# Hand tile cutter for home tilers

**Who and why**
- For people who tile a kitchen or bathroom now and then and want straight cuts without power or water.
- A bench-top hand cutter: it scores the glaze, then snaps the tile along the score.

**What it must do**
- Cut glazed ceramic tile up to 330 mm long and 5 to 10 mm thick.
- Keep the cut straight and square within 1 mm over that length, with no separate square.
- Scoring takes 300 N on the glaze. The user's hand gives at most 40 N.
- A scored tile takes up to 500 N near its end to break. The hand gives at most 100 N.
- A 100 N push while snapping leaves no lasting bend.

**What it must fit**
- Takes the common spare scoring wheel: 15 mm across, 6 mm bore, 1.5 mm thick. The user changes it with ordinary hand tools.
- Can be fixed to a bench with M8 bolts.
- Bench footprint at most 600 x 165 mm. The handle may reach past the user's end.
- Mass at most 2 kg, for carrying and shipping.

**Where it lives**
- Damp hands, tile grit, an unheated shed.

**Business**
- 40,000 a year.
- Factory cost at most €9. If they conflict, cost and strength come before mass.

**Who makes it**
- A maker of metal hand tools.
- Assembly staff are semi-skilled: nothing may need measuring or setting by eye.
- There is no tooling money for left- and right-hand versions of a piece.

# The design

## What the hand gives and the tile takes

Scoring needs 300 / 40 = 7.5:1 between hand and wheel. Snapping needs 500 / 100 = 5:1. I take 120 N as the snapping load, a fifth above the brief.

The wheel must run off the end of the tile, so the stroke has to exceed 330 mm at both ends. I reach for 4 to 12 mm tile, to leave room around the asked 5 to 10 mm.

## Layout

A bed carries a narrow ridge under the cut line, with a soft pad each side. Two supports hold two rails above it. A carriage on the rails carries a lever with the wheel and a breaker foot.

| Choice | Taken | Alternative | Why the alternative loses |
|---|---|---|---|
| Bed | One steel pressing with ridge and stops | 4 mm aluminium plate, 0.86 kg, ridge and stops screwed on | Lighter, but the stops need squaring by hand, and there are more pieces to pay for |
| Guide | Two rails, 43 mm between centres | One round rail over the line | It hides the line and lets the carriage roll |
| Rail section | 16 x 1 mm tube: 1,331 mm⁴, 187 g | Solid 12 mm bar: 1,018 mm⁴, 449 g | Heavier and less stiff |
| Wheel position | Close to the pivot | Out at the breaker's distance, about 48 mm | Ratio 6.2, so 48 N to score |
| Breaker | Hinged foot | Wings fixed to the lever | The lever stands at 13° on 5 mm tile and 19° on 10 mm, so fixed wings sit flat at one thickness only |

The base is 540 x 148 mm. That leaves 408 mm between the near support and the stop, and 399 mm of carriage travel.

## One lever, two ratios

The knob's centre is about 330 mm from the pivot along the rod.

- **Wheel, 10 mm tile:** arms of 256 and 23.7 mm give 10.8:1.
- **Wheel, 5 mm tile:** 298 and 18.8 mm give 15.8:1.
- **Foot, 10 mm tile:** 300 and 48.1 mm give 6.2:1, so 120 N on the knob puts 744 N on the tile. On 5 mm tile the ratio is 6.6:1, and 113 N is enough for the same load.

The rod bends most at the lever head's mouth: 120 N x 276 mm over 150 mm³ is 221 MPa. Cold-drawn free-cutting bar yields at about 400 MPa.

## Rails that bow, and a foot that must get out of the way

At 300 N on the wheel, each rail carries 150 N at mid-span and bows 1.3 mm. The lever sinks as the rails lift, and the foot sinks faster than the wheel. On 5 mm tile an unloaded foot hangs only 5.6 mm above the glaze. I estimate that on 6 mm tile it would touch at about 25 N on the knob, against the 21 N that scoring takes.

So on tile under 8 mm the user swings the foot back. Two wave washers, each squeezed in a 0.7 mm gap, hold it by friction.

A parked foot can't catch the lever, so the lever head has a heel that meets the carriage's bridge. It stops the wheel 1.5 mm above the ridge, with 39 mm between knob and rails for the fingers. With no tile, 120 N on the knob puts 120 x 322 / 25, or about 1,540 N, on the heel.

## Breaking over the ridge

The ridge stands 4.5 mm above the deck and the pads 4 mm, so the tile bears on steel under the wheel. The pads give when the tile bends. The foot's underside is arched, so only its wing tips press, equally far from the score.

The wheel hangs lower than the foot, so it must be past the tile's end before the foot can press. The stop is therefore two blocks with a 26 mm gap for the wheel. On 10 mm tile the wheel clears the end by about 7 mm.

I estimate 220 MPa in the ridge at 744 N, against S235's 235 MPa. In 1.5 mm sheet, even if stress rose only in proportion to 1/thickness, it would be 220 x 2 / 1.5 = 293 MPa. The base is therefore 2 mm, although that costs about 0.36 kg.

## Square without setting

Ridge and stops are pressed together, so nobody squares them. Each support has two 5 mm pips that drop into 5.3 mm holes in the deck and line up the rails. One M8 bolt clamps it. The rails sit in blind sockets with 0.5 mm of end play and need no fasteners. One support shape serves both ends.

## Pieces and processes

| Piece | Material | Process | What it asks of the shape |
|---|---|---|---|
| Base | Mild steel S235, 2 mm | Drawn, restruck, trimmed, pierced, powder coated | One thickness, sloped walls, 4 mm outside bends |
| Pads | EVA foam | Steel-rule die from adhesive-backed sheet | Flat strip, round corners |
| Supports | Aluminium A380 | Die cast, sockets and bolt seat machined | Draft, a window that draws along the rails |
| Rails | Mild steel E235+C tube | Sawn, chromed | Stock section, square ends |
| Carriage | A380 | Die cast, bores reamed in one jig | Draft, cores from both ends |
| Lever head | A380 | Die cast, drilled, slot sawn | Pockets for even walls |
| Breaker foot | A380 | Die cast in a two-part die, drilled | Draft along the stroke |
| Lever rod | 11SMnPb30 | Turned, knurled, chromed | Stock 12 mm bar |
| Knob | Phenolic | Moulded, drilled, tapped | Parting at the ball's equator |
| Pivot pin | C10C | Cold headed, zinc plated, peened | Soft steel, stepped tail |
| Wheel axle, foot screw | 23MnB4 | Cold headed, thread rolled, hardened, zinc plated | Shoulder and short M4 tail |

At 40,000 a year the dies pay for themselves. Bought parts are the carbide wheel, M8 bolts, large washers, M8 and M4 lock nuts, and wave washers.

## Order of assembly

1. Stick the pads to the base, up against the ridge and the stop.
2. Press the rod into the lever head; screw and glue on the knob.
3. Fit wheel, axle and nut, then foot, wave washers, screw and nut. The shoulders let both nuts be tightened fully without pinching wheel or foot.
4. Pin the lever into the carriage and peen the pin.
5. Slide in the rails and push on the supports.
6. Drop this unit onto the base by its pips, and bolt it down.

## Check against the brief

The model that follows still weighs 2.47 kg; its release waits for the buyer's answer on mass.

| Target | Verdict |
|---|---|
| 330 mm tile | Met: 366 mm with the foot parked from the start, 384 mm or more otherwise |
| 5 to 10 mm thick | Met: 4 to 12 mm |
| Straight and square within 1 mm | To be tested; plays add up to an estimated 0.45 mm each way |
| 300 N for 40 N | **Missed** by estimate: 28 N downward on 10 mm tile before friction, but the collars also rub on the rails under about 270 N. Even at a friction coefficient of 0.1 the push against that is about 25 N, and it acts 210 mm above the pivot, so it lifts the lever and the hand must press down with about 48 N. The carriage needs rollers on the rails, and the hand's force must then be tested |
| 500 N for 100 N | Met: 81 N on 10 mm tile, before friction |
| No lasting bend at 100 N | To be tested; the ridge should yield locally from about 120 N on 5 mm tile and 130 N on 10 mm |
| Spare wheel, hand tools | Met: 1.6 mm slot, 5.9 mm axle; cross-head driver and 7 mm spanner |
| M8 bench bolts | Met: four 9 mm holes |
| Footprint | Met: 540 x 148 mm; drawn back, the knob overhangs by up to about 260 mm |
| 2 kg | **Missed**: 2.47 kg, of which the base is about 1.47. A 1.5 mm base would yield and still leave 2.11 kg; as cost and strength come before mass, will the buyer take 2.47 kg, plus what rollers and thicker rails add? |
| Damp and grit | To be tested |
| No setting, no handed pieces | Met: pips, shoulders and blind sockets place the pieces; one support fits both ends and one pad both sides |
| €9 | Not costed: pieces, with the rollers, and assembly are to be priced before release; the single pressing and shared support serve it |

Weak spots still open:

- The user must remember to park the foot on thin tile. The lever head needs a mark that says so, and the buyer must be asked if that is enough.
- Tiles are to be snapped at the stop, not at mid-stroke; the instructions have to show this.
- A full snapping push on the wheel at mid-stroke on thick tile would overload the rails; they need a thicker wall, sized for that push.
- At 120 N with no tile, small corners beside the lever's eye reach an estimated 150 to 175 MPa, around A380's yield of 160; they need larger radii or more metal.
- Filling and release of the four casting shapes must be proven before release.

design.py (build123d, millimetres) builds the pieces and their assembly, and ends with product, the parts list, where each made piece names the folder of its shop programs. Its other words: bodies: what moves as one, the first standing still; joins: how the copies of a body hold; joints: a tree, each at 0 in the pose drawn; after: joints that move first; holds_by: the pair that keeps a setting, or hand, or load; stops: copies that meet at the end of a range; order: each copy with the way it comes from, and how far; show: about six seconds of the product at work; set: formed after fitting; yearly: how many are made in a year; spec: the ratings, loads, sizes and flows of such a product.

FILE: design.py
"""Manual score-and-snap tile cutter with twin rails: its stroke scores 380 mm of tile 4 to 12 mm thick."""
import math

from build123d import *


# Base
SHEET = 2
BEND_R = 2 * SHEET  # outside; it leaves a radius of one thickness inside
BASE_L, BASE_W, BASE_R = 540, 148, 34
SHOULDER_Z, DECK_Z = 8, 17
SKIRT_SLOPE, DECK_SLOPE, DECK_INSET = 10, 25, 8
RIDGE_L, RIDGE_W, RIDGE_H, RIDGE_SLOPE = 440, 12, 4.5, 40
GROOVE_X0, GROOVE_Y, GROOVE_W, GROOVE_DEPTH, GROOVE_SLOPE = -217, 32, 22, 3, 60
GROOVE_X1 = 168  # ends under the pad
STOP_X, STOP_L, STOP_H, STOP_GAP = 179, 33, 9, 26
STOP_FACE_SLOPE, STOP_BACK_SLOPE, STOP_GAP_SLOPE = 10, 45, 35
TICK_FIRST, TICK_PITCH, TICK_COUNT, TICK_W, TICK_DEPTH = 25, 5, 6, 1, 0.25
TICK_X, TICK_LONG, TICK_SHORT = STOP_X + 6, 12, 7
BENCH_X, BENCH_Y, BENCH_D = 239, 47, 9  # clearance for M8 bench bolts
BOLT_X, BOLT_HOLE = 240, 9  # one M8 bolt a support
PIP_Y, PIP_D, PIP_H, PIP_HOLE = 15.5, 5, 2.5, 5.3  # two pips under each support line the wheel up with the ridge
BASE_HOLES = [(sx * x, y, d) for sx in (-1, 1) for x, y, d in (
    (BENCH_X, -BENCH_Y, BENCH_D), (BENCH_X, BENCH_Y, BENCH_D), (BOLT_X, 0, BOLT_HOLE), (BOLT_X, -PIP_Y, PIP_HOLE), (BOLT_X, PIP_Y, PIP_HOLE))]

# Pads
PAD_X0, PAD_X1, PAD_Y0, PAD_Y1, PAD_R = -163, 176, 7, 47, 1.5
PAD_T = 4  # a little less than the ridge is high, so that the tile bears on steel

# Castings
DRAFT, CORE_DRAFT, POCKET_DRAFT = 1.5, 2, 4
STOCK = 0.2  # left by a core at the mouth of a machined hole

# Rails and supports
RAIL_D, RAIL_Y, RAIL_Z = 16, 21.5, 74
RAIL_WALL, RAIL_END_PLAY = 1, 0.5
SOCKET_OD, SOCKET_L = 21.5, 11
SOCKET_D, SOCKET_DEPTH = 16.1, 8.5  # slip fit on 16 mm tube
SUPPORT_X, SUPPORT_H = 255.5, RAIL_Z - DECK_Z
RAIL_L = 2 * (SUPPORT_X - SOCKET_L + SOCKET_DEPTH) - RAIL_END_PLAY
SUPPORT_PARTING = 2
SOLE_L, SOLE_W, SOLE_T, LEG_T = 27.5, 42, 4, 3.5
YOKE_TOP, YOKE_DROP, YOKE_WALL, YOKE_BLEND = 2, 14, 3.5, 5
BOLT_AT = SUPPORT_X - BOLT_X
SPOT_W, SPOT_R, SPOT_X = 24, 4, 6  # flat seat for the bolt's head

# Carriage: x from the pivot, z from the rails' axes
PIVOT_X, PIVOT_DROP, PIVOT_D = 149, 17, 6
PIVOT_Z = RAIL_Z - PIVOT_DROP
COLLAR_X, COLLAR_L, COLLAR_OD = 26, 11, 21
COLLAR_D = 16.15  # runs on 16 mm tube
FRAME_X = COLLAR_X + COLLAR_L / 2
CHEEK_Y, CHEEK_T, FRAME_TOP, FRAME_DROP = 7.2, 5, 3.5, 9
BRIDGE_X, BRIDGE_DROP = 4, 1.5
EAR_R = 6.5
GUSSET_DROP = 14  # the cheeks deepen toward the ears
EAR_HOLE = 5  # in the far ear, behind the pin's shoulder
EAR_IN = CHEEK_Y + (PIVOT_DROP - PIVOT_D / 2) * math.tan(math.radians(DRAFT))  # where the pin's shoulder bears
EAR_OUT = CHEEK_Y + CHEEK_T - (PIVOT_DROP - EAR_R + 1.5) * math.tan(math.radians(DRAFT))  # where its heads bear

# Lever: x along the rod and z square to it, from the pivot
LEVER_ANGLE = 19.5
ROD_D, ROD_Z, ROD_L, ROD_LEAD = 12, 36, 304, 1
BARREL_X0, BARREL_X1, BARREL_OD = -53.5, -22, 22
SEAT_D, SEAT_TIGHT, ROD_IN_HEAD = 11.5, 0.02, 28  # the rod is pressed down to the seat's floor
SEAT_L, KNURL_L = ROD_IN_HEAD + ROD_LEAD, 16  # the knurl grips at the seat's inner end, away from its mouth
KNOB_THREAD, KNOB_PITCH, ROD_IN_KNOB, RELIEF_D, RELIEF_L = 10, 1.5, 24, 7.7, 3  # M10, with a DIN 76 relief
TAP_DRILL, TAP_DEPTH, KNOB_DEPTH = 8.5, 27, 32
PLATE_X0, PLATE_X1, PLATE_Z0, PLATE_KNEE, PLATE_T = -51.5, -24, -9, 14, 13
RIB_W, WEB_T, POCKET_TOP = 4, 3, 23
FIN_Z, FIN_T = -25, 7
EYE_R, EYE_W = 7, 14.8
WHEEL_AT, WHEEL_BOSS_R = (-10, -28), 6
FOOT_AT = (-44.5, -18.5)
HEEL, HEEL_R, HEEL_T = [(3, -5), (44, 24.5), (-12, 9)], 4, 9  # a triangle with a round nose, between the carriage's cheeks
SLOT_W, SLOT_R, SLOT_DEPTH = 1.6, 20, 8.5  # sawn for the wheel
KNOB_D, NECK_D, NECK_L = 36, 21.5, 24
ROD_X = BARREL_X0 + ROD_IN_HEAD
KNOB_X = ROD_X - ROD_L + ROD_IN_KNOB - NECK_L

# Scoring wheel: the standard 15 x 6 x 1.5 carbide spare
WHEEL_D, WHEEL_BORE, WHEEL_T, WHEEL_BEVEL = 15, 6, 1.5, 0.75

# Breaker foot: z from its hinge. Two wave washers hold it where it is set: swung back to score thin tile, down to snap
FOOT_SPAN, FOOT_W, FOOT_DROP, FOOT_ARCH, FOOT_LAND = 67, 15, 22.5, 3.5, 4
WING_ROOT, WING_TIP, FORK_W = 11, 5, 14.4
WING_RIB_T, WING_RIB_Y = 3, 15
WAVE_T, WAVE_GAP = 0.5, 0.7  # DIN 137 M6, drawn flat, and the gap that squeezes it on each side of the fin
FORK_GAP, CROTCH = FIN_T + 2 * WAVE_GAP, 9.5

# Pivot pin and screws: each grips only the far cheek of its fork, against a shoulder, so it can't pinch what turns there
PIN_HEAD_D, PIN_HEAD_H, PIN_HEAD_R = 10, 2.5, 1.5
PIN_D, PIN_TAIL_D, PEEN_D, PEEN_H = 5.92, 4.92, 7.5, 1.5
PAN_ROUND = 0.2  # part of the head's diameter
CROSS_L, CROSS_W, CROSS_DEPTH = 5.2, 1, 2.6  # takes an ISO 4757 H2 driver; the wings' floors are flat
RECESS_CONE = [(1.7, 0), (1.15, CROSS_DEPTH), (0, CROSS_DEPTH + 0.6)]  # radius and depth of the seat for the driver's core
SHANK_D, SHANK_HOLE, HEAD_GAP = 5.9, 6, 0.3
TAIL_D, TAIL_PITCH, TAIL_L, TAIL_PLAIN, TAIL_HOLE = 4, 0.7, 9, 1.5, 4.1  # M4
AXLE_HEAD, AXLE_SHANK = (11, 3.8), HEAD_GAP + FIN_T / 2 + SLOT_W / 2
FOOT_SCREW_HEAD, FOOT_SCREW_SHANK = (9.5, 3.7), HEAD_GAP + FORK_W / 2 + FORK_GAP / 2
WASHER_T = 2  # ISO 7093 M8
LEVER_HOLES = [((0, 0), PIVOT_D), (WHEEL_AT, TAIL_HOLE), (FOOT_AT, SHANK_HOLE)]


def level(edges, z):
    """The edges that lie flat at height z."""
    return edges.filter_by(lambda e: all(abs((e @ u).Z - z) < 1e-3 for u in (0, 0.5, 1)))


def make_base_form():
    """The solid under the base's painted face."""
    with BuildPart() as form:
        Box(BASE_L, 2 * BASE_W, DECK_Z, align=(Align.CENTER, Align.CENTER, Align.MIN))
        # two stop blocks, steep toward the tile, that run out over the deck's sides; the wheel sinks between them
        with BuildSketch(Plane.XZ):
            with Locations((STOP_X, DECK_Z)):
                Trapezoid(STOP_L, STOP_H, 90 - STOP_FACE_SLOPE, 90 - STOP_BACK_SLOPE, align=(Align.MIN, Align.MIN))
        extrude(amount=BASE_W, both=True)
        with BuildSketch(Plane.YZ.offset(STOP_X)):
            mouth = STOP_GAP / 2 + STOP_H * math.tan(math.radians(STOP_GAP_SLOPE))
            Polygon((-STOP_GAP / 2, DECK_Z), (STOP_GAP / 2, DECK_Z), (mouth, DECK_Z + STOP_H), (-mouth, DECK_Z + STOP_H), align=None)
        extrude(amount=STOP_L, mode=Mode.SUBTRACT)
        fillet(form.edges().filter_by(lambda e: e.center().Z > DECK_Z + 1 and abs(e.center().Y) < BASE_W - 1), BEND_R)
        fillet(level(form.edges(), DECK_Z).filter_by(lambda e: abs(e.center().X) < BOLT_X and abs(e.center().Y) < BASE_W - 1), 3)
        # breaking ridge; it runs on between the stop blocks, where the deck bends most
        with BuildSketch(Plane.XY.offset(DECK_Z)):
            SlotOverall(RIDGE_L, RIDGE_W)
        extrude(amount=RIDGE_H, taper=RIDGE_SLOPE)
        fillet(level(form.edges(Select.LAST), DECK_Z), 2)
        fillet(level(form.edges(), DECK_Z + RIDGE_H), BEND_R)
        # stiffening grooves
        with BuildSketch(Plane.XY.offset(DECK_Z)):
            with Locations(((GROOVE_X0 + GROOVE_X1) / 2, 0)), GridLocations(0, 2 * GROOVE_Y, 1, 2):
                SlotOverall(GROOVE_X1 - GROOVE_X0, GROOVE_W)
        extrude(amount=-GROOVE_DEPTH, taper=GROOVE_SLOPE, mode=Mode.SUBTRACT)
        fillet(level(form.edges(Select.LAST), DECK_Z) + level(form.edges(), DECK_Z - GROOVE_DEPTH), 6)
        # the deck's sloping sides
        with BuildSketch(Plane.XY.offset(SHOULDER_Z)):
            RectangleRounded(BASE_L - 2 * DECK_INSET, BASE_W - 2 * DECK_INSET, BASE_R - DECK_INSET)
        extrude(amount=DECK_Z + STOP_H, taper=DECK_SLOPE, mode=Mode.INTERSECT)
        sides = form.faces().filter_by(lambda f: f.bounding_box().min.Z < SHOULDER_Z + 1)
        fillet(sides.edges().filter_by(lambda e: e.bounding_box().min.Z > SHOULDER_Z + 1), BEND_R)
        # skirt and shoulder
        with BuildSketch():
            RectangleRounded(BASE_L, BASE_W, BASE_R)
        extrude(amount=SHOULDER_Z, taper=SKIRT_SLOPE)
        shoulder = form.faces().filter_by(Plane.XY).sort_by(Axis.Z)[1]
        fillet(shoulder.inner_wires()[0].edges(), 2.5)
        fillet(shoulder.outer_wire().edges(), BEND_R)
    return form.part


def make_ticks():
    """The scale on both stop blocks, read from the ridge: a long tick at every 10 mm."""
    with BuildPart() as ticks:
        with BuildSketch(Plane.XY.offset(DECK_Z + STOP_H)):
            for k in range(TICK_COUNT):
                with Locations((TICK_X, 0)), GridLocations(0, 2 * (TICK_FIRST + k * TICK_PITCH), 1, 2):
                    Rectangle(TICK_LONG if k % 2 else TICK_SHORT, TICK_W, align=(Align.MIN, Align.CENTER))
        extrude(amount=-TICK_DEPTH)
    return ticks.part


def make_base():
    with BuildPart() as base:
        add(make_base_form())
        offset(amount=-SHEET, openings=base.faces().sort_by(Axis.Z)[0])
        add(make_ticks(), mode=Mode.SUBTRACT)
        with BuildSketch(Plane.XY.offset(DECK_Z + 1)):
            for x, y, d in BASE_HOLES:
                with Locations((x, y)):
                    Circle(d / 2)
        extrude(amount=-SHEET - 2, mode=Mode.SUBTRACT)
    return base.part


def make_pad():
    with BuildPart() as pad:
        with BuildSketch():
            RectangleRounded(PAD_X1 - PAD_X0, PAD_Y1 - PAD_Y0, PAD_R)
        extrude(amount=PAD_T)
    return pad.part


def make_rail():
    with BuildPart() as rail:
        with BuildSketch(Plane.YZ):
            Circle(RAIL_D / 2)
            Circle(RAIL_D / 2 - RAIL_WALL, mode=Mode.SUBTRACT)
        extrude(amount=RAIL_L / 2, both=True)
    return rail.part


def make_core(mouth, way, d, depth, draft=CORE_DRAFT):
    """A tapered core pin that leaves stock in a hole of diameter d."""
    with BuildPart() as core:
        with BuildSketch(Plane(mouth, z_dir=way)):
            Circle(d / 2 - STOCK)
        extrude(amount=depth, taper=draft)
    return core.part


def make_window():
    """The room between a support's legs."""
    with BuildPart() as window:
        with BuildSketch(Plane.YZ.offset(SOLE_L)):
            with Locations((0, SOLE_T + STOCK)):
                RectangleRounded(SOLE_W - 2 * LEG_T, SUPPORT_H - YOKE_DROP - SOLE_T, 2.5, align=(Align.CENTER, Align.MIN))
        extrude(amount=-SOLE_L, taper=CORE_DRAFT)
    return window.part


def make_bolt_core():
    with BuildPart() as core:
        with Locations((BOLT_AT, 0, 0)):
            Cone(BOLT_HOLE / 2 + 0.25, BOLT_HOLE / 2, SOLE_T + 1, align=(Align.CENTER, Align.CENTER, Align.MIN))
    return core.part


def make_pips():
    with BuildPart() as pips:
        with BuildSketch():
            with Locations((BOLT_AT, 0)), GridLocations(0, 2 * PIP_Y, 1, 2):
                Circle(PIP_D / 2)
        extrude(amount=-PIP_H, taper=POCKET_DRAFT)
    return pips.part


def make_support_casting():
    """x runs from the outer face toward the rails, z up from the sole."""
    with BuildPart() as support:
        with BuildSketch(Plane.YZ.offset(SUPPORT_PARTING)) as outline:
            with Locations((0, SUPPORT_H + YOKE_TOP)):
                Rectangle(SOLE_W, RAIL_Z, align=(Align.CENTER, Align.MAX))
            with Locations((0, SUPPORT_H)), GridLocations(2 * RAIL_Y, 0, 2, 1):
                Circle(SOCKET_OD / 2)
            fillet(outline.vertices().filter_by(lambda v: v.Y > 0 and abs(v.X) < RAIL_Y + 1).group_by(Axis.Y)[0], 1.5)
            fillet(outline.vertices().group_by(Axis.Y)[-1], YOKE_BLEND)
        extrude(amount=SOLE_L, taper=DRAFT)
        extrude(outline.sketch, amount=-SUPPORT_PARTING, taper=POCKET_DRAFT)
        fillet(support.faces().sort_by(Axis.X)[0].edges(), 1.5)
        # flat sole, and legs that taper from it to the sockets
        with BuildSketch(Plane.XZ) as side:
            neck = SUPPORT_H - SOCKET_OD / 2 - 1
            Polygon((-1, 0), (SOLE_L, 0), (SOLE_L, SOLE_T + 1), (SOCKET_L, neck), (SOCKET_L, RAIL_Z), (-1, RAIL_Z), align=None)
            fillet(side.vertices().filter_by_position(Axis.Y, 1, SUPPORT_H), 3)
        extrude(amount=SOLE_W, both=True, mode=Mode.INTERSECT)
        add(make_window(), mode=Mode.SUBTRACT)
        # the yoke is cored out between the sockets
        with BuildSketch(Plane.YZ.offset(SOCKET_L + 2)):
            with Locations((0, SUPPORT_H + YOKE_TOP - YOKE_WALL)):
                RectangleRounded(2 * RAIL_Y - SOCKET_OD - 1, 2 * YOKE_DROP, 2.5, align=(Align.CENTER, Align.MAX))
        extrude(amount=YOKE_WALL - SOCKET_L - 2, taper=POCKET_DRAFT, mode=Mode.SUBTRACT)
        floor = support.faces().filter_by(Plane.YZ).sort_by(Axis.X)[1]
        fillet(floor.edges().filter_by_position(Axis.Z, SUPPORT_H - YOKE_DROP + 1, RAIL_Z), 1)
        for y in (-RAIL_Y, RAIL_Y):
            add(make_core((SOCKET_L, y, SUPPORT_H), (-1, 0, 0), SOCKET_D, SOCKET_DEPTH), mode=Mode.SUBTRACT)
        add(make_bolt_core(), mode=Mode.SUBTRACT)
        add(make_pips())
    return support.part


def make_support():
    with BuildPart() as support:
        add(make_support_casting())
        with Locations(Plane.YZ.offset(SOCKET_L)), Locations((0, SUPPORT_H)), GridLocations(2 * RAIL_Y, 0, 2, 1):
            Hole(SOCKET_D / 2, SOCKET_DEPTH)
        with BuildSketch(Plane.YZ.offset(SPOT_X)):
            with Locations((0, SOLE_T + SPOT_R)):
                SlotOverall(SPOT_W, 2 * SPOT_R)
        extrude(amount=SOLE_L, mode=Mode.SUBTRACT)
    return support.part


def make_collar_core(end, y):
    """The core of one collar, which draws out at that end (-1 or 1) of the carriage."""
    return make_core((end * FRAME_X, y, 0), (-end, 0, 0), COLLAR_D, COLLAR_L + 1)


def make_carriage_casting():
    with BuildPart() as carriage:
        with Locations((0, 0, FRAME_TOP)):
            Box(2 * FRAME_X, 2 * RAIL_Y, FRAME_TOP + FRAME_DROP, align=(Align.CENTER, Align.CENTER, Align.MAX))
        # four collars, blended into the frame
        with BuildSketch(Plane.YZ.offset(-COLLAR_X), Plane.YZ.offset(COLLAR_X)) as section:
            with Locations((0, FRAME_TOP)):
                Rectangle(2 * RAIL_Y, FRAME_TOP + FRAME_DROP, align=(Align.CENTER, Align.MAX))
            with GridLocations(2 * RAIL_Y, 0, 2, 1):
                Circle(COLLAR_OD / 2)
            fillet(section.vertices().filter_by_position(Axis.X, -RAIL_Y, RAIL_Y), 1)
        extrude(amount=COLLAR_L / 2, both=True)
        # ears carry the pivot below the rails; they run out to both pairs of collars to stiffen the cheeks
        with BuildSketch(Plane.XZ) as ear:
            Polygon((-FRAME_X, 0), (-FRAME_X, -FRAME_DROP), (-0.8 * EAR_R, -PIVOT_DROP - 0.6 * EAR_R), (EAR_R, -PIVOT_DROP),
                    (EAR_R + 1, -GUSSET_DROP), (FRAME_X, -FRAME_DROP), (FRAME_X, 0), align=None)
            fillet(ear.vertices().filter_by_position(Axis.X, EAR_R + 0.5, FRAME_X - 1), 3)
            with Locations((0, -PIVOT_DROP)):
                Circle(EAR_R)
        extrude(amount=CHEEK_Y + CHEEK_T, both=True)
        # plan: two cheeks and four arms, drafted both ways from the rails' axes; the ends stay square, to meet the supports
        with BuildSketch() as plan:
            Rectangle(2 * FRAME_X + COLLAR_L, 2 * (RAIL_Y + COLLAR_OD))
            Rectangle(2 * (FRAME_X - COLLAR_L), 2 * (RAIL_Y + COLLAR_OD), mode=Mode.SUBTRACT)
            Rectangle(2 * FRAME_X, 2 * (CHEEK_Y + CHEEK_T))
            Rectangle(2 * FRAME_X + COLLAR_L, 2 * CHEEK_Y, mode=Mode.SUBTRACT)
            fillet(plan.vertices().filter_by(lambda v: CHEEK_Y + 1 < abs(v.Y) < RAIL_Y), 0.8)
        extrude(amount=PIVOT_DROP + EAR_R + 1, both=True, taper=DRAFT, mode=Mode.INTERSECT)
        # bridge between the cheeks, ahead of the lever
        with BuildSketch(Plane.XZ):
            Polygon((BRIDGE_X, -BRIDGE_DROP), (FRAME_X, -BRIDGE_DROP), (FRAME_X, FRAME_TOP), (BRIDGE_X + 0.4, FRAME_TOP), align=None)
        extrude(amount=CHEEK_Y + CHEEK_T / 2, both=True)
        roots = carriage.edges(Select.LAST).filter_by(lambda e: CHEEK_Y - 1 < abs(e.center().Y) < CHEEK_Y + 1 and e.center().X < FRAME_X - 1 and e.center().Z < FRAME_TOP - 1)
        fillet(roots, 1.5)
        add([make_collar_core(end, y) for end in (-1, 1) for y in (-RAIL_Y, RAIL_Y)], mode=Mode.SUBTRACT)
    return carriage.part


def make_carriage():
    with BuildPart() as carriage:
        add(make_carriage_casting())
        with Locations(Plane.YZ), GridLocations(2 * RAIL_Y, 0, 2, 1):
            Hole(COLLAR_D / 2)
        with Locations(Plane.XZ), Locations((0, -PIVOT_DROP)):
            Hole(EAR_HOLE / 2)
        with Locations(Plane.XZ.offset(CHEEK_Y + CHEEK_T)), Locations((0, -PIVOT_DROP)):
            Hole(PIVOT_D / 2, CHEEK_Y + CHEEK_T)
    return carriage.part


def make_barrel_core():
    return make_core((BARREL_X0, 0, ROD_Z), (1, 0, 0), SEAT_D, ROD_IN_HEAD, DRAFT)


def make_fin_relief():
    """What thins one side of the lever head below, where the wheel and the foot hang."""
    with BuildPart() as relief:
        with BuildSketch(Plane.XZ.offset(PLATE_T / 2)) as outline:
            Polygon((PLATE_X0 - 10, PLATE_Z0), (PLATE_X1, PLATE_Z0), (-EYE_R, -RIB_W), (0, 1 - EYE_R), (2 * EYE_R, 1 - EYE_R),
                    (2 * EYE_R, 2 * FIN_Z), (PLATE_X0 - 10, 2 * FIN_Z), align=None)
            fillet(outline.vertices(), 5)
        extrude(amount=(FIN_T - PLATE_T) / 2, taper=15)
        fillet(relief.faces().sort_by(Axis.Y)[-1].edges(), 1)
    return relief.part

def make_lever_head_casting():
    with BuildPart() as head:
        # one half of the plate, with the pivot's eye and the wheel's boss
        with BuildSketch(Plane.XZ) as outline:
            Polygon((PLATE_X0, ROD_Z), (PLATE_X0, FIN_Z), (WHEEL_AT[0], FIN_Z), (WHEEL_AT[0] + 3, WHEEL_AT[1] + 3), (3, -3),
                    (0, EYE_R - 1), (PLATE_X1, PLATE_KNEE), (PLATE_X1, ROD_Z), align=None)
            fillet(outline.vertices().filter_by_position(Axis.Y, FIN_Z - 1, PLATE_KNEE + 1).filter_by_position(Axis.X, PLATE_X0 - 1, PLATE_X1 + 1), 6.5)
            Circle(EYE_R)
            with Locations(WHEEL_AT):
                Circle(WHEEL_BOSS_R)
            fillet(outline.vertices().filter_by(lambda v: v.X > WHEEL_AT[0] - WHEEL_BOSS_R - 1 and not any(abs(v.Y - z) < 1e-6 for z in (0, WHEEL_AT[1]))), 3)
        extrude(amount=PLATE_T / 2, taper=DRAFT)
        face = Plane.XZ.offset(PLATE_T / 2)
        add(make_fin_relief(), mode=Mode.SUBTRACT)
        # the heel meets the carriage's bridge, so that with the foot swung back the wheel stays off the ridge and the knob off the rails
        with BuildSketch(Plane.XZ) as heel:
            Polygon(*HEEL, align=None)
            fillet(heel.vertices().sort_by(Axis.X)[-1], HEEL_R)
        extrude(amount=HEEL_T / 2, taper=DRAFT)
        fillet(head.faces(Select.LAST).filter_by(Plane.XZ).sort_by(Axis.Y)[0].edges(), 0.8)
        # pocket
        with BuildSketch(face) as pocket:
            x0, x1, z0 = PLATE_X0 + RIB_W, PLATE_X1 - RIB_W, PLATE_Z0 + RIB_W
            Polygon((x0, POCKET_TOP), (x0, z0), (PLATE_X1, z0), (-EYE_R, -1), (-EYE_R, RIB_W + 1), (x1, PLATE_KNEE - RIB_W + 1.5), (x1, POCKET_TOP), align=None)
            fillet(pocket.vertices(), 2.5)
        extrude(amount=(WEB_T - PLATE_T) / 2, taper=POCKET_DRAFT, mode=Mode.SUBTRACT)
        fillet(head.faces().filter_by(Plane.XZ).sort_by(Axis.Y)[-2].edges(), 1)
        with BuildSketch(face):
            Circle(EYE_R - 1)
        extrude(amount=(EYE_W - PLATE_T) / 2, taper=20)
        for (x, z), d in LEVER_HOLES:
            add(make_core((x, -EYE_W / 2, z), (0, 1, 0), d, EYE_W / 2), mode=Mode.SUBTRACT)
        mirror(about=Plane.XZ)
        # barrel for the rod
        with BuildSketch(Plane.XY.offset(ROD_Z)) as barrel:
            Polygon((BARREL_X0, 0), (BARREL_X1, 0), (BARREL_X1 - 0.7, BARREL_OD / 2), (BARREL_X0, BARREL_OD / 2), align=None)
            fillet(barrel.vertices().group_by(Axis.Y)[-1].sort_by(Axis.X)[-1], 2)
        revolve(axis=Axis((0, 0, ROD_Z), (1, 0, 0)))
        add(make_barrel_core(), mode=Mode.SUBTRACT)
    return head.part


def make_lever_head():
    with BuildPart() as head:
        add(make_lever_head_casting())
        for at, d in LEVER_HOLES:
            with Locations(Plane.XZ), Locations(at):
                Hole(d / 2)
        with Locations(Plane.XZ.offset(FIN_T / 2)), Locations(WHEEL_AT):
            Hole(SHANK_HOLE / 2, FIN_T / 2)
        with BuildSketch(Plane.XZ):
            with Locations((WHEEL_AT[0], WHEEL_AT[1] + SLOT_DEPTH - SLOT_R)):
                Circle(SLOT_R)
        extrude(amount=SLOT_W / 2, both=True, mode=Mode.SUBTRACT)
        with Locations(Plane((BARREL_X0, 0, ROD_Z), z_dir=(-1, 0, 0))):
            Hole(SEAT_D / 2, ROD_IN_HEAD)
    return head.part


def make_fork_gap():
    """The room between the foot's lugs. Its floor falls away toward the wheel, so that the foot can swing forward."""
    draft = FOOT_W * math.tan(math.radians(DRAFT))
    with BuildPart() as gap:
        for x, wider, lower in ((-FOOT_W, draft, draft), (0, 0, 0), (FOOT_W, draft, FOOT_W)):
            with BuildSketch(Plane.YZ.offset(x)):
                with Locations((0, -CROTCH - lower)):
                    RectangleRounded(FORK_GAP + 2 * wider, 2 * FOOT_DROP + lower, 0.6, align=(Align.CENTER, Align.MIN))
        loft(ruled=True)
    return gap.part


def make_foot_casting():
    with BuildPart() as foot:
        # two drooping wings under a fork; the arch keeps the middle off the score
        with BuildSketch(Plane.YZ) as front:
            tip, lug = FOOT_SPAN / 2, FORK_W / 2
            with BuildLine():
                Polyline((0, FOOT_W), (lug, FOOT_W), (lug, -WING_ROOT), (tip, WING_TIP - FOOT_DROP), (tip, -FOOT_DROP), (tip - FOOT_LAND, -FOOT_DROP))
                mirror(about=Plane.YZ)
                ThreePointArc((FOOT_LAND - tip, -FOOT_DROP), (0, FOOT_ARCH - FOOT_DROP), (tip - FOOT_LAND, -FOOT_DROP))
            make_face()
            fillet(front.vertices().filter_by(lambda v: v.Y < 0 and abs(v.X) > 1), 1.5)
        extrude(amount=FOOT_W / 2 + 1, both=True, taper=DRAFT)
        with BuildSketch(Plane.XZ):
            with Locations((0, FOOT_W / 2)):
                SlotOverall(2 * FOOT_DROP, FOOT_W, rotation=90, align=(Align.MAX, Align.CENTER))
        extrude(amount=FOOT_SPAN, both=True, mode=Mode.INTERSECT)
        wings = foot.faces().filter_by(Plane.YZ).edges().filter_by(lambda e: max((e @ 0).Z, (e @ 1).Z) < -WING_ROOT)
        fillet(wings, 1)
        # a rib from each lug to its wing
        with BuildSketch(Plane.YZ):
            Polygon((0, 0), (-WING_RIB_Y, -WING_RIB_Y), (WING_RIB_Y, -WING_RIB_Y), align=None)
        extrude(amount=WING_RIB_T / 2, both=True, taper=POCKET_DRAFT)
        add(make_fork_gap(), mode=Mode.SUBTRACT)
    return foot.part


def make_foot():
    with BuildPart() as foot:
        add(make_foot_casting())
        with Locations(Plane.XZ):
            Hole(TAIL_HOLE / 2)
        with Locations(Plane.XZ.offset(FORK_W / 2)):
            Hole(SHANK_HOLE / 2, FORK_W / 2)
    return foot.part


def make_rod():
    """The end at z = 0 goes into the lever head, the other into the knob."""
    seat, bar, thread, shoulder = (SEAT_D + SEAT_TIGHT) / 2, ROD_D / 2, KNOB_THREAD / 2, ROD_L - ROD_IN_KNOB
    with BuildPart() as rod:
        with BuildSketch(Plane.XZ):
            Polygon((0, 0), (seat - ROD_LEAD / 2, 0), (seat, ROD_LEAD), (seat, SEAT_L), (bar, SEAT_L + ROD_LEAD), (bar, shoulder),
                    (RELIEF_D / 2, shoulder), (RELIEF_D / 2, shoulder + RELIEF_L), (thread, shoulder + RELIEF_L),
                    (thread, ROD_L - ROD_LEAD), (thread - ROD_LEAD, ROD_L), (0, ROD_L), align=None)
        revolve(axis=Axis.Z)
    return rod.part


def make_knob_core():
    return make_core((0, 0, NECK_L), (0, 0, -1), TAP_DRILL, KNOB_DEPTH, 1)


def make_knob_moulding():
    """The ball's centre is the origin, and its neck points along z."""
    with BuildPart() as knob:
        Sphere(KNOB_D / 2)
        with BuildSketch(Plane.XY.offset(NECK_L / 2)):
            Circle(NECK_D / 2)
        extrude(amount=NECK_L / 2, taper=DRAFT)
        fillet(knob.edges().filter_by(GeomType.CIRCLE).filter_by(Plane.XY).filter_by_position(Axis.Z, 1, NECK_L + 1), 1.5)
        add(make_knob_core(), mode=Mode.SUBTRACT)
    return knob.part


def make_knob():
    with BuildPart() as knob:
        add(make_knob_moulding())
        with Locations((0, 0, NECK_L)):
            CounterBoreHole(TAP_DRILL / 2, KNOB_THREAD / 2, TAP_DEPTH, KNOB_DEPTH)
    return knob.part


def make_pivot_pin(tail=0):
    """The head bears on z = 0. With a tail, the pin as it is before peening."""
    with BuildPart() as pin:
        Cylinder(PIN_HEAD_D / 2, PIN_HEAD_H, align=(Align.CENTER, Align.CENTER, Align.MIN))
        fillet(pin.edges().sort_by(Axis.Z)[-1], PIN_HEAD_R)
        Cylinder(PIN_D / 2, EAR_OUT + EAR_IN, align=(Align.CENTER, Align.CENTER, Align.MAX))
        Cylinder(PIN_TAIL_D / 2, 2 * EAR_OUT + tail, align=(Align.CENTER, Align.CENTER, Align.MAX))
        if not tail:
            with Locations((0, 0, -2 * EAR_OUT)):
                Cylinder(PEEN_D / 2, PEEN_H, align=(Align.CENTER, Align.CENTER, Align.MAX))
            fillet(pin.edges().sort_by(Axis.Z)[0], 1)
    return pin.part


def make_shoulder_screw(head_d, head_h, shank):
    """A cross-recessed pan head on z = 0, a plain shank and a threaded tail."""
    with BuildPart() as screw:
        Cylinder(head_d / 2, head_h, align=(Align.CENTER, Align.CENTER, Align.MIN))
        fillet(screw.edges().sort_by(Axis.Z)[-1], PAN_ROUND * head_d)
        Cylinder(SHANK_D / 2, shank, align=(Align.CENTER, Align.CENTER, Align.MAX))
        Cylinder(TAIL_D / 2, shank + TAIL_L, align=(Align.CENTER, Align.CENTER, Align.MAX))
        chamfer(screw.edges().sort_by(Axis.Z)[0], TAIL_PITCH / 2)
        with BuildSketch(Plane.XY.offset(head_h)):
            Rectangle(CROSS_L, CROSS_W)
            Rectangle(CROSS_W, CROSS_L)
        extrude(amount=-CROSS_DEPTH, mode=Mode.SUBTRACT)
        with BuildSketch(Plane.XZ):
            Polygon((0, head_h), *[(r, head_h - depth) for r, depth in RECESS_CONE], align=None)
        revolve(axis=Axis.Z, mode=Mode.SUBTRACT)
    return screw.part


def make_wheel_axle():
    return make_shoulder_screw(*AXLE_HEAD, AXLE_SHANK)


def make_foot_screw():
    return make_shoulder_screw(*FOOT_SCREW_HEAD, FOOT_SCREW_SHANK)


# Bought parts, to their standards' sizes
def make_wheel():
    with BuildPart() as wheel:
        with BuildSketch(Plane.XZ):
            bore, flank = WHEEL_BORE / 2, WHEEL_D / 2 - WHEEL_BEVEL
            Polygon((bore, -WHEEL_T / 2), (flank, -WHEEL_T / 2), (WHEEL_D / 2, 0), (flank, WHEEL_T / 2), (bore, WHEEL_T / 2), align=None)
        revolve(axis=Axis.Z)
    return wheel.part


def make_hexagon(flats, h):
    with BuildPart() as hexagon:
        with BuildSketch():
            RegularPolygon(flats / 2, 6, major_radius=False)
        extrude(amount=h)
    return hexagon.part


def make_bolt(d, length, flats, h):
    with BuildPart() as bolt:
        Cylinder(d / 2, length, align=(Align.CENTER, Align.CENTER, Align.MAX))
        chamfer(bolt.edges().sort_by(Axis.Z)[0], 0.6)
        add(make_hexagon(flats, h))
    return bolt.part


def make_lock_nut(d, flats, h, collar):
    with BuildPart() as nut:
        add(make_hexagon(flats, h))
        Cylinder(flats / 2 - 0.25, h + collar, align=(Align.CENTER, Align.CENTER, Align.MIN))
        Hole(d / 2)
    return nut.part


def make_washer(bore, d, t):
    with BuildPart() as washer:
        Cylinder(d / 2, t, align=(Align.CENTER, Align.CENTER, Align.MIN))
        Hole(bore / 2)
    return washer.part


# Places
LEVER = Pos(PIVOT_X, 0, PIVOT_Z) * Rot(0, LEVER_ANGLE, 0)
WHEEL = LEVER * Pos(WHEEL_AT[0], 0, WHEEL_AT[1])
FOOT = Pos((LEVER * Pos(FOOT_AT[0], 0, FOOT_AT[1])).position)


def near(y):
    """On the near side, with z pointing out."""
    return Pos(0, -y, 0) * Rot(90, 0, 0)


def far(y):
    """On the far side, with z pointing out."""
    return Pos(0, y, 0) * Rot(-90, 0, 0)


if __name__ == "__main__":
    pad, rail, support, washer = make_pad(), make_rail(), make_support(), make_washer(8.4, 24, WASHER_T)
    bolt, nut, lock_nut = make_bolt(8, 20, 13, 5.3), make_lock_nut(8, 13, 6.8, 2.4), make_lock_nut(TAIL_D, 7, 3.2, 1.8)
    wave_washer = make_washer(6.4, 12, WAVE_T)
    assembly = Compound(children=[
        Location() * make_base(),  # Base-1
        *[Pos((PAD_X0 + PAD_X1) / 2, side * (PAD_Y0 + PAD_Y1) / 2, DECK_Z) * pad for side in (-1, 1)],  # Pad
        *[Rot(0, 0, turn) * Pos(-SUPPORT_X, 0, DECK_Z) * support for turn in (0, 180)],  # Support
        *[Pos(end * BOLT_X, 0, DECK_Z + SOLE_T) * bolt for end in (-1, 1)],  # Support bolt
        *[Pos(end * BOLT_X, 0, DECK_Z - SHEET - WASHER_T) * washer for end in (-1, 1)],  # Support washer
        *[Pos(end * BOLT_X, 0, DECK_Z - SHEET - WASHER_T) * Rot(180, 0, 0) * nut for end in (-1, 1)],  # Support nut
        *[Pos(0, side * RAIL_Y, RAIL_Z) * rail for side in (-1, 1)],  # Rail
        Pos(PIVOT_X, 0, RAIL_Z) * make_carriage(),  # Carriage-1
        Pos(PIVOT_X, 0, PIVOT_Z) * near(EAR_OUT) * make_pivot_pin(),  # Pivot pin-1
        LEVER * make_lever_head(),  # Lever head-1
        LEVER * Pos(ROD_X, 0, ROD_Z) * Rot(0, -90, 0) * make_rod(),  # Lever rod-1
        LEVER * Pos(KNOB_X, 0, ROD_Z) * Rot(0, 90, 0) * make_knob(),  # Knob-1
        WHEEL * near(0) * make_wheel(),  # Scoring wheel-1
        WHEEL * near(FIN_T / 2 + HEAD_GAP) * make_wheel_axle(),  # Wheel axle-1
        WHEEL * far(FIN_T / 2) * lock_nut,  # Lock nut-1
        FOOT * make_foot(),  # Breaker foot-1
        *[FOOT * side(FIN_T / 2) * wave_washer for side in (near, far)],  # Wave washer
        FOOT * near(FORK_W / 2 + HEAD_GAP) * make_foot_screw(),  # Foot screw-1
        FOOT * far(FORK_W / 2) * lock_nut,  # Lock nut-2
    ])

ALONG_ROD = [-math.cos(math.radians(LEVER_ANGLE)), 0, math.sin(math.radians(LEVER_ANGLE))]
NEAR, FAR, UP, DOWN = [0, -1, 0], [0, 1, 0], [0, 0, 1], [0, 0, -1]
SLIDE_BACK, SLIDE_ON = -335.2, SUPPORT_X - SOCKET_L - PIVOT_X - FRAME_X
LEVER_UP, LEVER_DOWN, FOOT_FORWARD, FOOT_BACK = -26.3, 12, -26.3, 102.4
SNAP_FORCE, FOOT_RATIO = 120, 6.2  # newtons on the knob, and how much the lever multiplies them at the foot


def tail_thread(shank):
    return [{"male": True, "d": TAIL_D, "pitch": TAIL_PITCH, "from": [0, 0, -shank - TAIL_L], "to": [0, 0, -shank - TAIL_PLAIN]}]


product = {
    "name": "Manual tile cutter, twin rail, 380 mm cut",
    "yearly": 40000,
    "pieces": {
        "Base": {"folder": "base", "material": "mild steel S235", "finish": "#b5162f paint"},
        "Pad": {"folder": "pad", "material": "foam", "finish": "black rubber"},  # self-adhesive EVA
        "Support": {"folder": "support", "material": "aluminium A380", "finish": "aluminium"},
        "Rail": {"folder": "rail", "material": "mild steel S235", "finish": "chrome"},
        "Carriage": {"folder": "carriage", "material": "aluminium A380", "finish": "aluminium"},
        "Pivot pin": {"folder": "pivot_pin", "material": "cold-heading steel C10C", "finish": "zinc steel", "set": True},
        "Lever head": {"folder": "lever_head", "material": "aluminium A380", "finish": "aluminium"},
        "Lever rod": {"folder": "lever_rod", "material": "free-cutting steel 11SMnPb30", "finish": "chrome",
                      "threads": [{"male": True, "d": KNOB_THREAD, "pitch": KNOB_PITCH, "from": [0, 0, ROD_L], "to": [0, 0, ROD_L - ROD_IN_KNOB + RELIEF_L]}]},
        "Knob": {"folder": "knob", "material": "bakelite", "finish": "#303032 plastic",
                 "threads": [{"male": False, "d": KNOB_THREAD, "pitch": KNOB_PITCH, "from": [0, 0, NECK_L], "to": [0, 0, NECK_L - TAP_DEPTH]}]},
        "Wheel axle": {"folder": "wheel_axle", "material": "bolt steel 23MnB4", "finish": "zinc steel", "threads": tail_thread(AXLE_SHANK)},
        "Breaker foot": {"folder": "breaker_foot", "material": "aluminium A380", "finish": "aluminium"},
        "Foot screw": {"folder": "foot_screw", "material": "bolt steel 23MnB4", "finish": "zinc steel", "threads": tail_thread(FOOT_SCREW_SHANK)},
        "Scoring wheel": {"bought": "tile scoring wheel 15 x 6 x 1.5, tungsten carbide", "material": "tungsten carbide", "finish": "blackened steel", "grams": 3},
        "Support bolt": {"bought": "ISO4017 M8x20"},
        "Support washer": {"bought": "large washer 8.4 x 24 x 2, ISO 7093", "material": "mild steel S235", "finish": "zinc steel", "grams": 6},
        "Support nut": {"bought": "ISO7040 M8"},
        "Lock nut": {"bought": "ISO10511 M4"},
        "Wave washer": {"bought": "DIN137 M6"},
    },
    "bodies": {
        "frame": ["Base-1"],
        "carriage": ["Carriage-1", "Pivot pin-1"],
        "lever": ["Lever head-1", "Lever rod-1", "Knob-1", "Wheel axle-1", "Lock nut-1"],
        "wheel": ["Scoring wheel-1"],
        "foot": ["Breaker foot-1", "Foot screw-1", "Lock nut-2", "Wave washer-1", "Wave washer-2"],
    },
    "joins": [
        ["Pad-1", "Base-1", "glue"], ["Pad-2", "Base-1", "glue"], ["Pivot pin-1", "Carriage-1", "stake"],
        ["Lever rod-1", "Lever head-1", "press"],  # knurled
        ["Knob-1", "Lever rod-1", "glue"],  # screwed on, with adhesive to lock the thread
    ],
    "joints": [
        # At the back of the stroke the support's legs swing the foot forward, out of the way
        {"name": "stroke", "type": "slide", "on": "frame", "moves": "carriage", "at": [PIVOT_X, 0, RAIL_Z], "axis": [1, 0, 0],
         "range": [SLIDE_BACK, SLIDE_ON], "after": {"flip": FOOT_FORWARD}},
        {"name": "press", "type": "hinge", "on": "carriage", "moves": "lever", "at": [PIVOT_X, 0, PIVOT_Z], "axis": NEAR,
         "range": [LEVER_UP, LEVER_DOWN], "holds_by": "posed"},
        {"name": "roll", "type": "hinge", "on": "lever", "moves": "wheel", "at": list(WHEEL.position), "axis": FAR},
        {"name": "flip", "type": "hinge", "on": "lever", "moves": "foot", "at": list(FOOT.position), "axis": FAR,
         "range": [FOOT_FORWARD, FOOT_BACK], "holds_by": ["Wave washer-1", "Lever head-1"]},
    ],
    "stops": [
        {"joint": "stroke", "at": SLIDE_BACK, "between": ["Breaker foot-1", "Support-1"]},
        {"joint": "stroke", "at": SLIDE_ON, "between": ["Carriage-1", "Support-2"]},
        {"joint": "press", "at": LEVER_UP, "between": ["Breaker foot-1", "Rail-1"]},
        {"joint": "press", "at": LEVER_DOWN, "between": ["Lever head-1", "Carriage-1"]},
        {"joint": "flip", "at": FOOT_FORWARD, "between": ["Breaker foot-1", "Lever head-1"]},
        {"joint": "flip", "at": FOOT_BACK, "between": ["Breaker foot-1", "Rail-1"]},
    ],
    "order": [
        {"put": ["Base-1"]},
        {"put": ["Pad-1", "Pad-2"], "from": UP, "travel": 20},
        {"group": "lever", "steps": [
            {"put": ["Lever head-1"]},
            {"put": ["Lever rod-1"], "from": ALONG_ROD, "travel": 40},
            {"put": ["Knob-1"], "from": ALONG_ROD, "travel": 40},
            {"put": ["Scoring wheel-1"], "from": DOWN, "travel": 30},
            {"put": ["Wheel axle-1"], "from": NEAR, "travel": 30},
            {"put": ["Lock nut-1"], "from": FAR, "travel": 20},
            {"put": ["Breaker foot-1"], "from": DOWN, "travel": 40},
            {"put": ["Wave washer-1", "Wave washer-2"], "from": [-1, 0, 0], "travel": 30},
            {"put": ["Foot screw-1"], "from": NEAR, "travel": 40},
            {"put": ["Lock nut-2"], "from": FAR, "travel": 20}]},
        {"group": "guide", "steps": [
            {"put": ["Carriage-1"]},
            {"put": ["@lever"], "from": [-1, 0, 0], "travel": 60},
            {"put": ["Pivot pin-1"], "from": NEAR, "travel": 40},
            {"put": ["Rail-1", "Rail-2"], "from": [-1, 0, 0], "travel": 180},
            {"put": ["Support-1"], "from": [-1, 0, 0], "travel": 40},
            {"put": ["Support-2"], "from": [1, 0, 0], "travel": 40}]},
        {"put": ["@guide"], "from": UP, "travel": 40},
        {"put": ["Support bolt-1"], "path": [[0, 0, 22], [-40, 0, 0]]},
        {"put": ["Support bolt-2"], "path": [[0, 0, 22], [40, 0, 0]]},
        {"put": ["Support washer-1", "Support washer-2"], "from": DOWN, "travel": 30},
        {"put": ["Support nut-1", "Support nut-2"], "from": DOWN, "travel": 30},
    ],
    "spec": {"size": [BASE_L, BASE_W, None], "grams": 2000,
             "loads": [{"joint": "press", "newtons": SNAP_FORCE},
                       {"on": "Base-1", "newtons": SNAP_FORCE * FOOT_RATIO, "way": DOWN, "at": [FOOT.position.X + SLIDE_ON, 0, DECK_Z + RIDGE_H]}]},
    "show": [
        {"move": {"press": -10}, "seconds": 0.4},
        {"move": {"stroke": -310}, "seconds": 1},
        {"move": {"press": 2, "flip": 80}, "seconds": 0.6},
        {"move": {"stroke": 63, "roll": 2850}, "seconds": 2, "steady": True},
        {"move": {"press": 0, "flip": 5}, "seconds": 0.5},
        {"move": {"press": 9, "flip": 9}, "seconds": 0.5},
        {"move": {"press": -18}, "seconds": 0.5},
        {"move": {"press": 0, "flip": 0, "stroke": 0}, "seconds": 0.6},
    ],
}
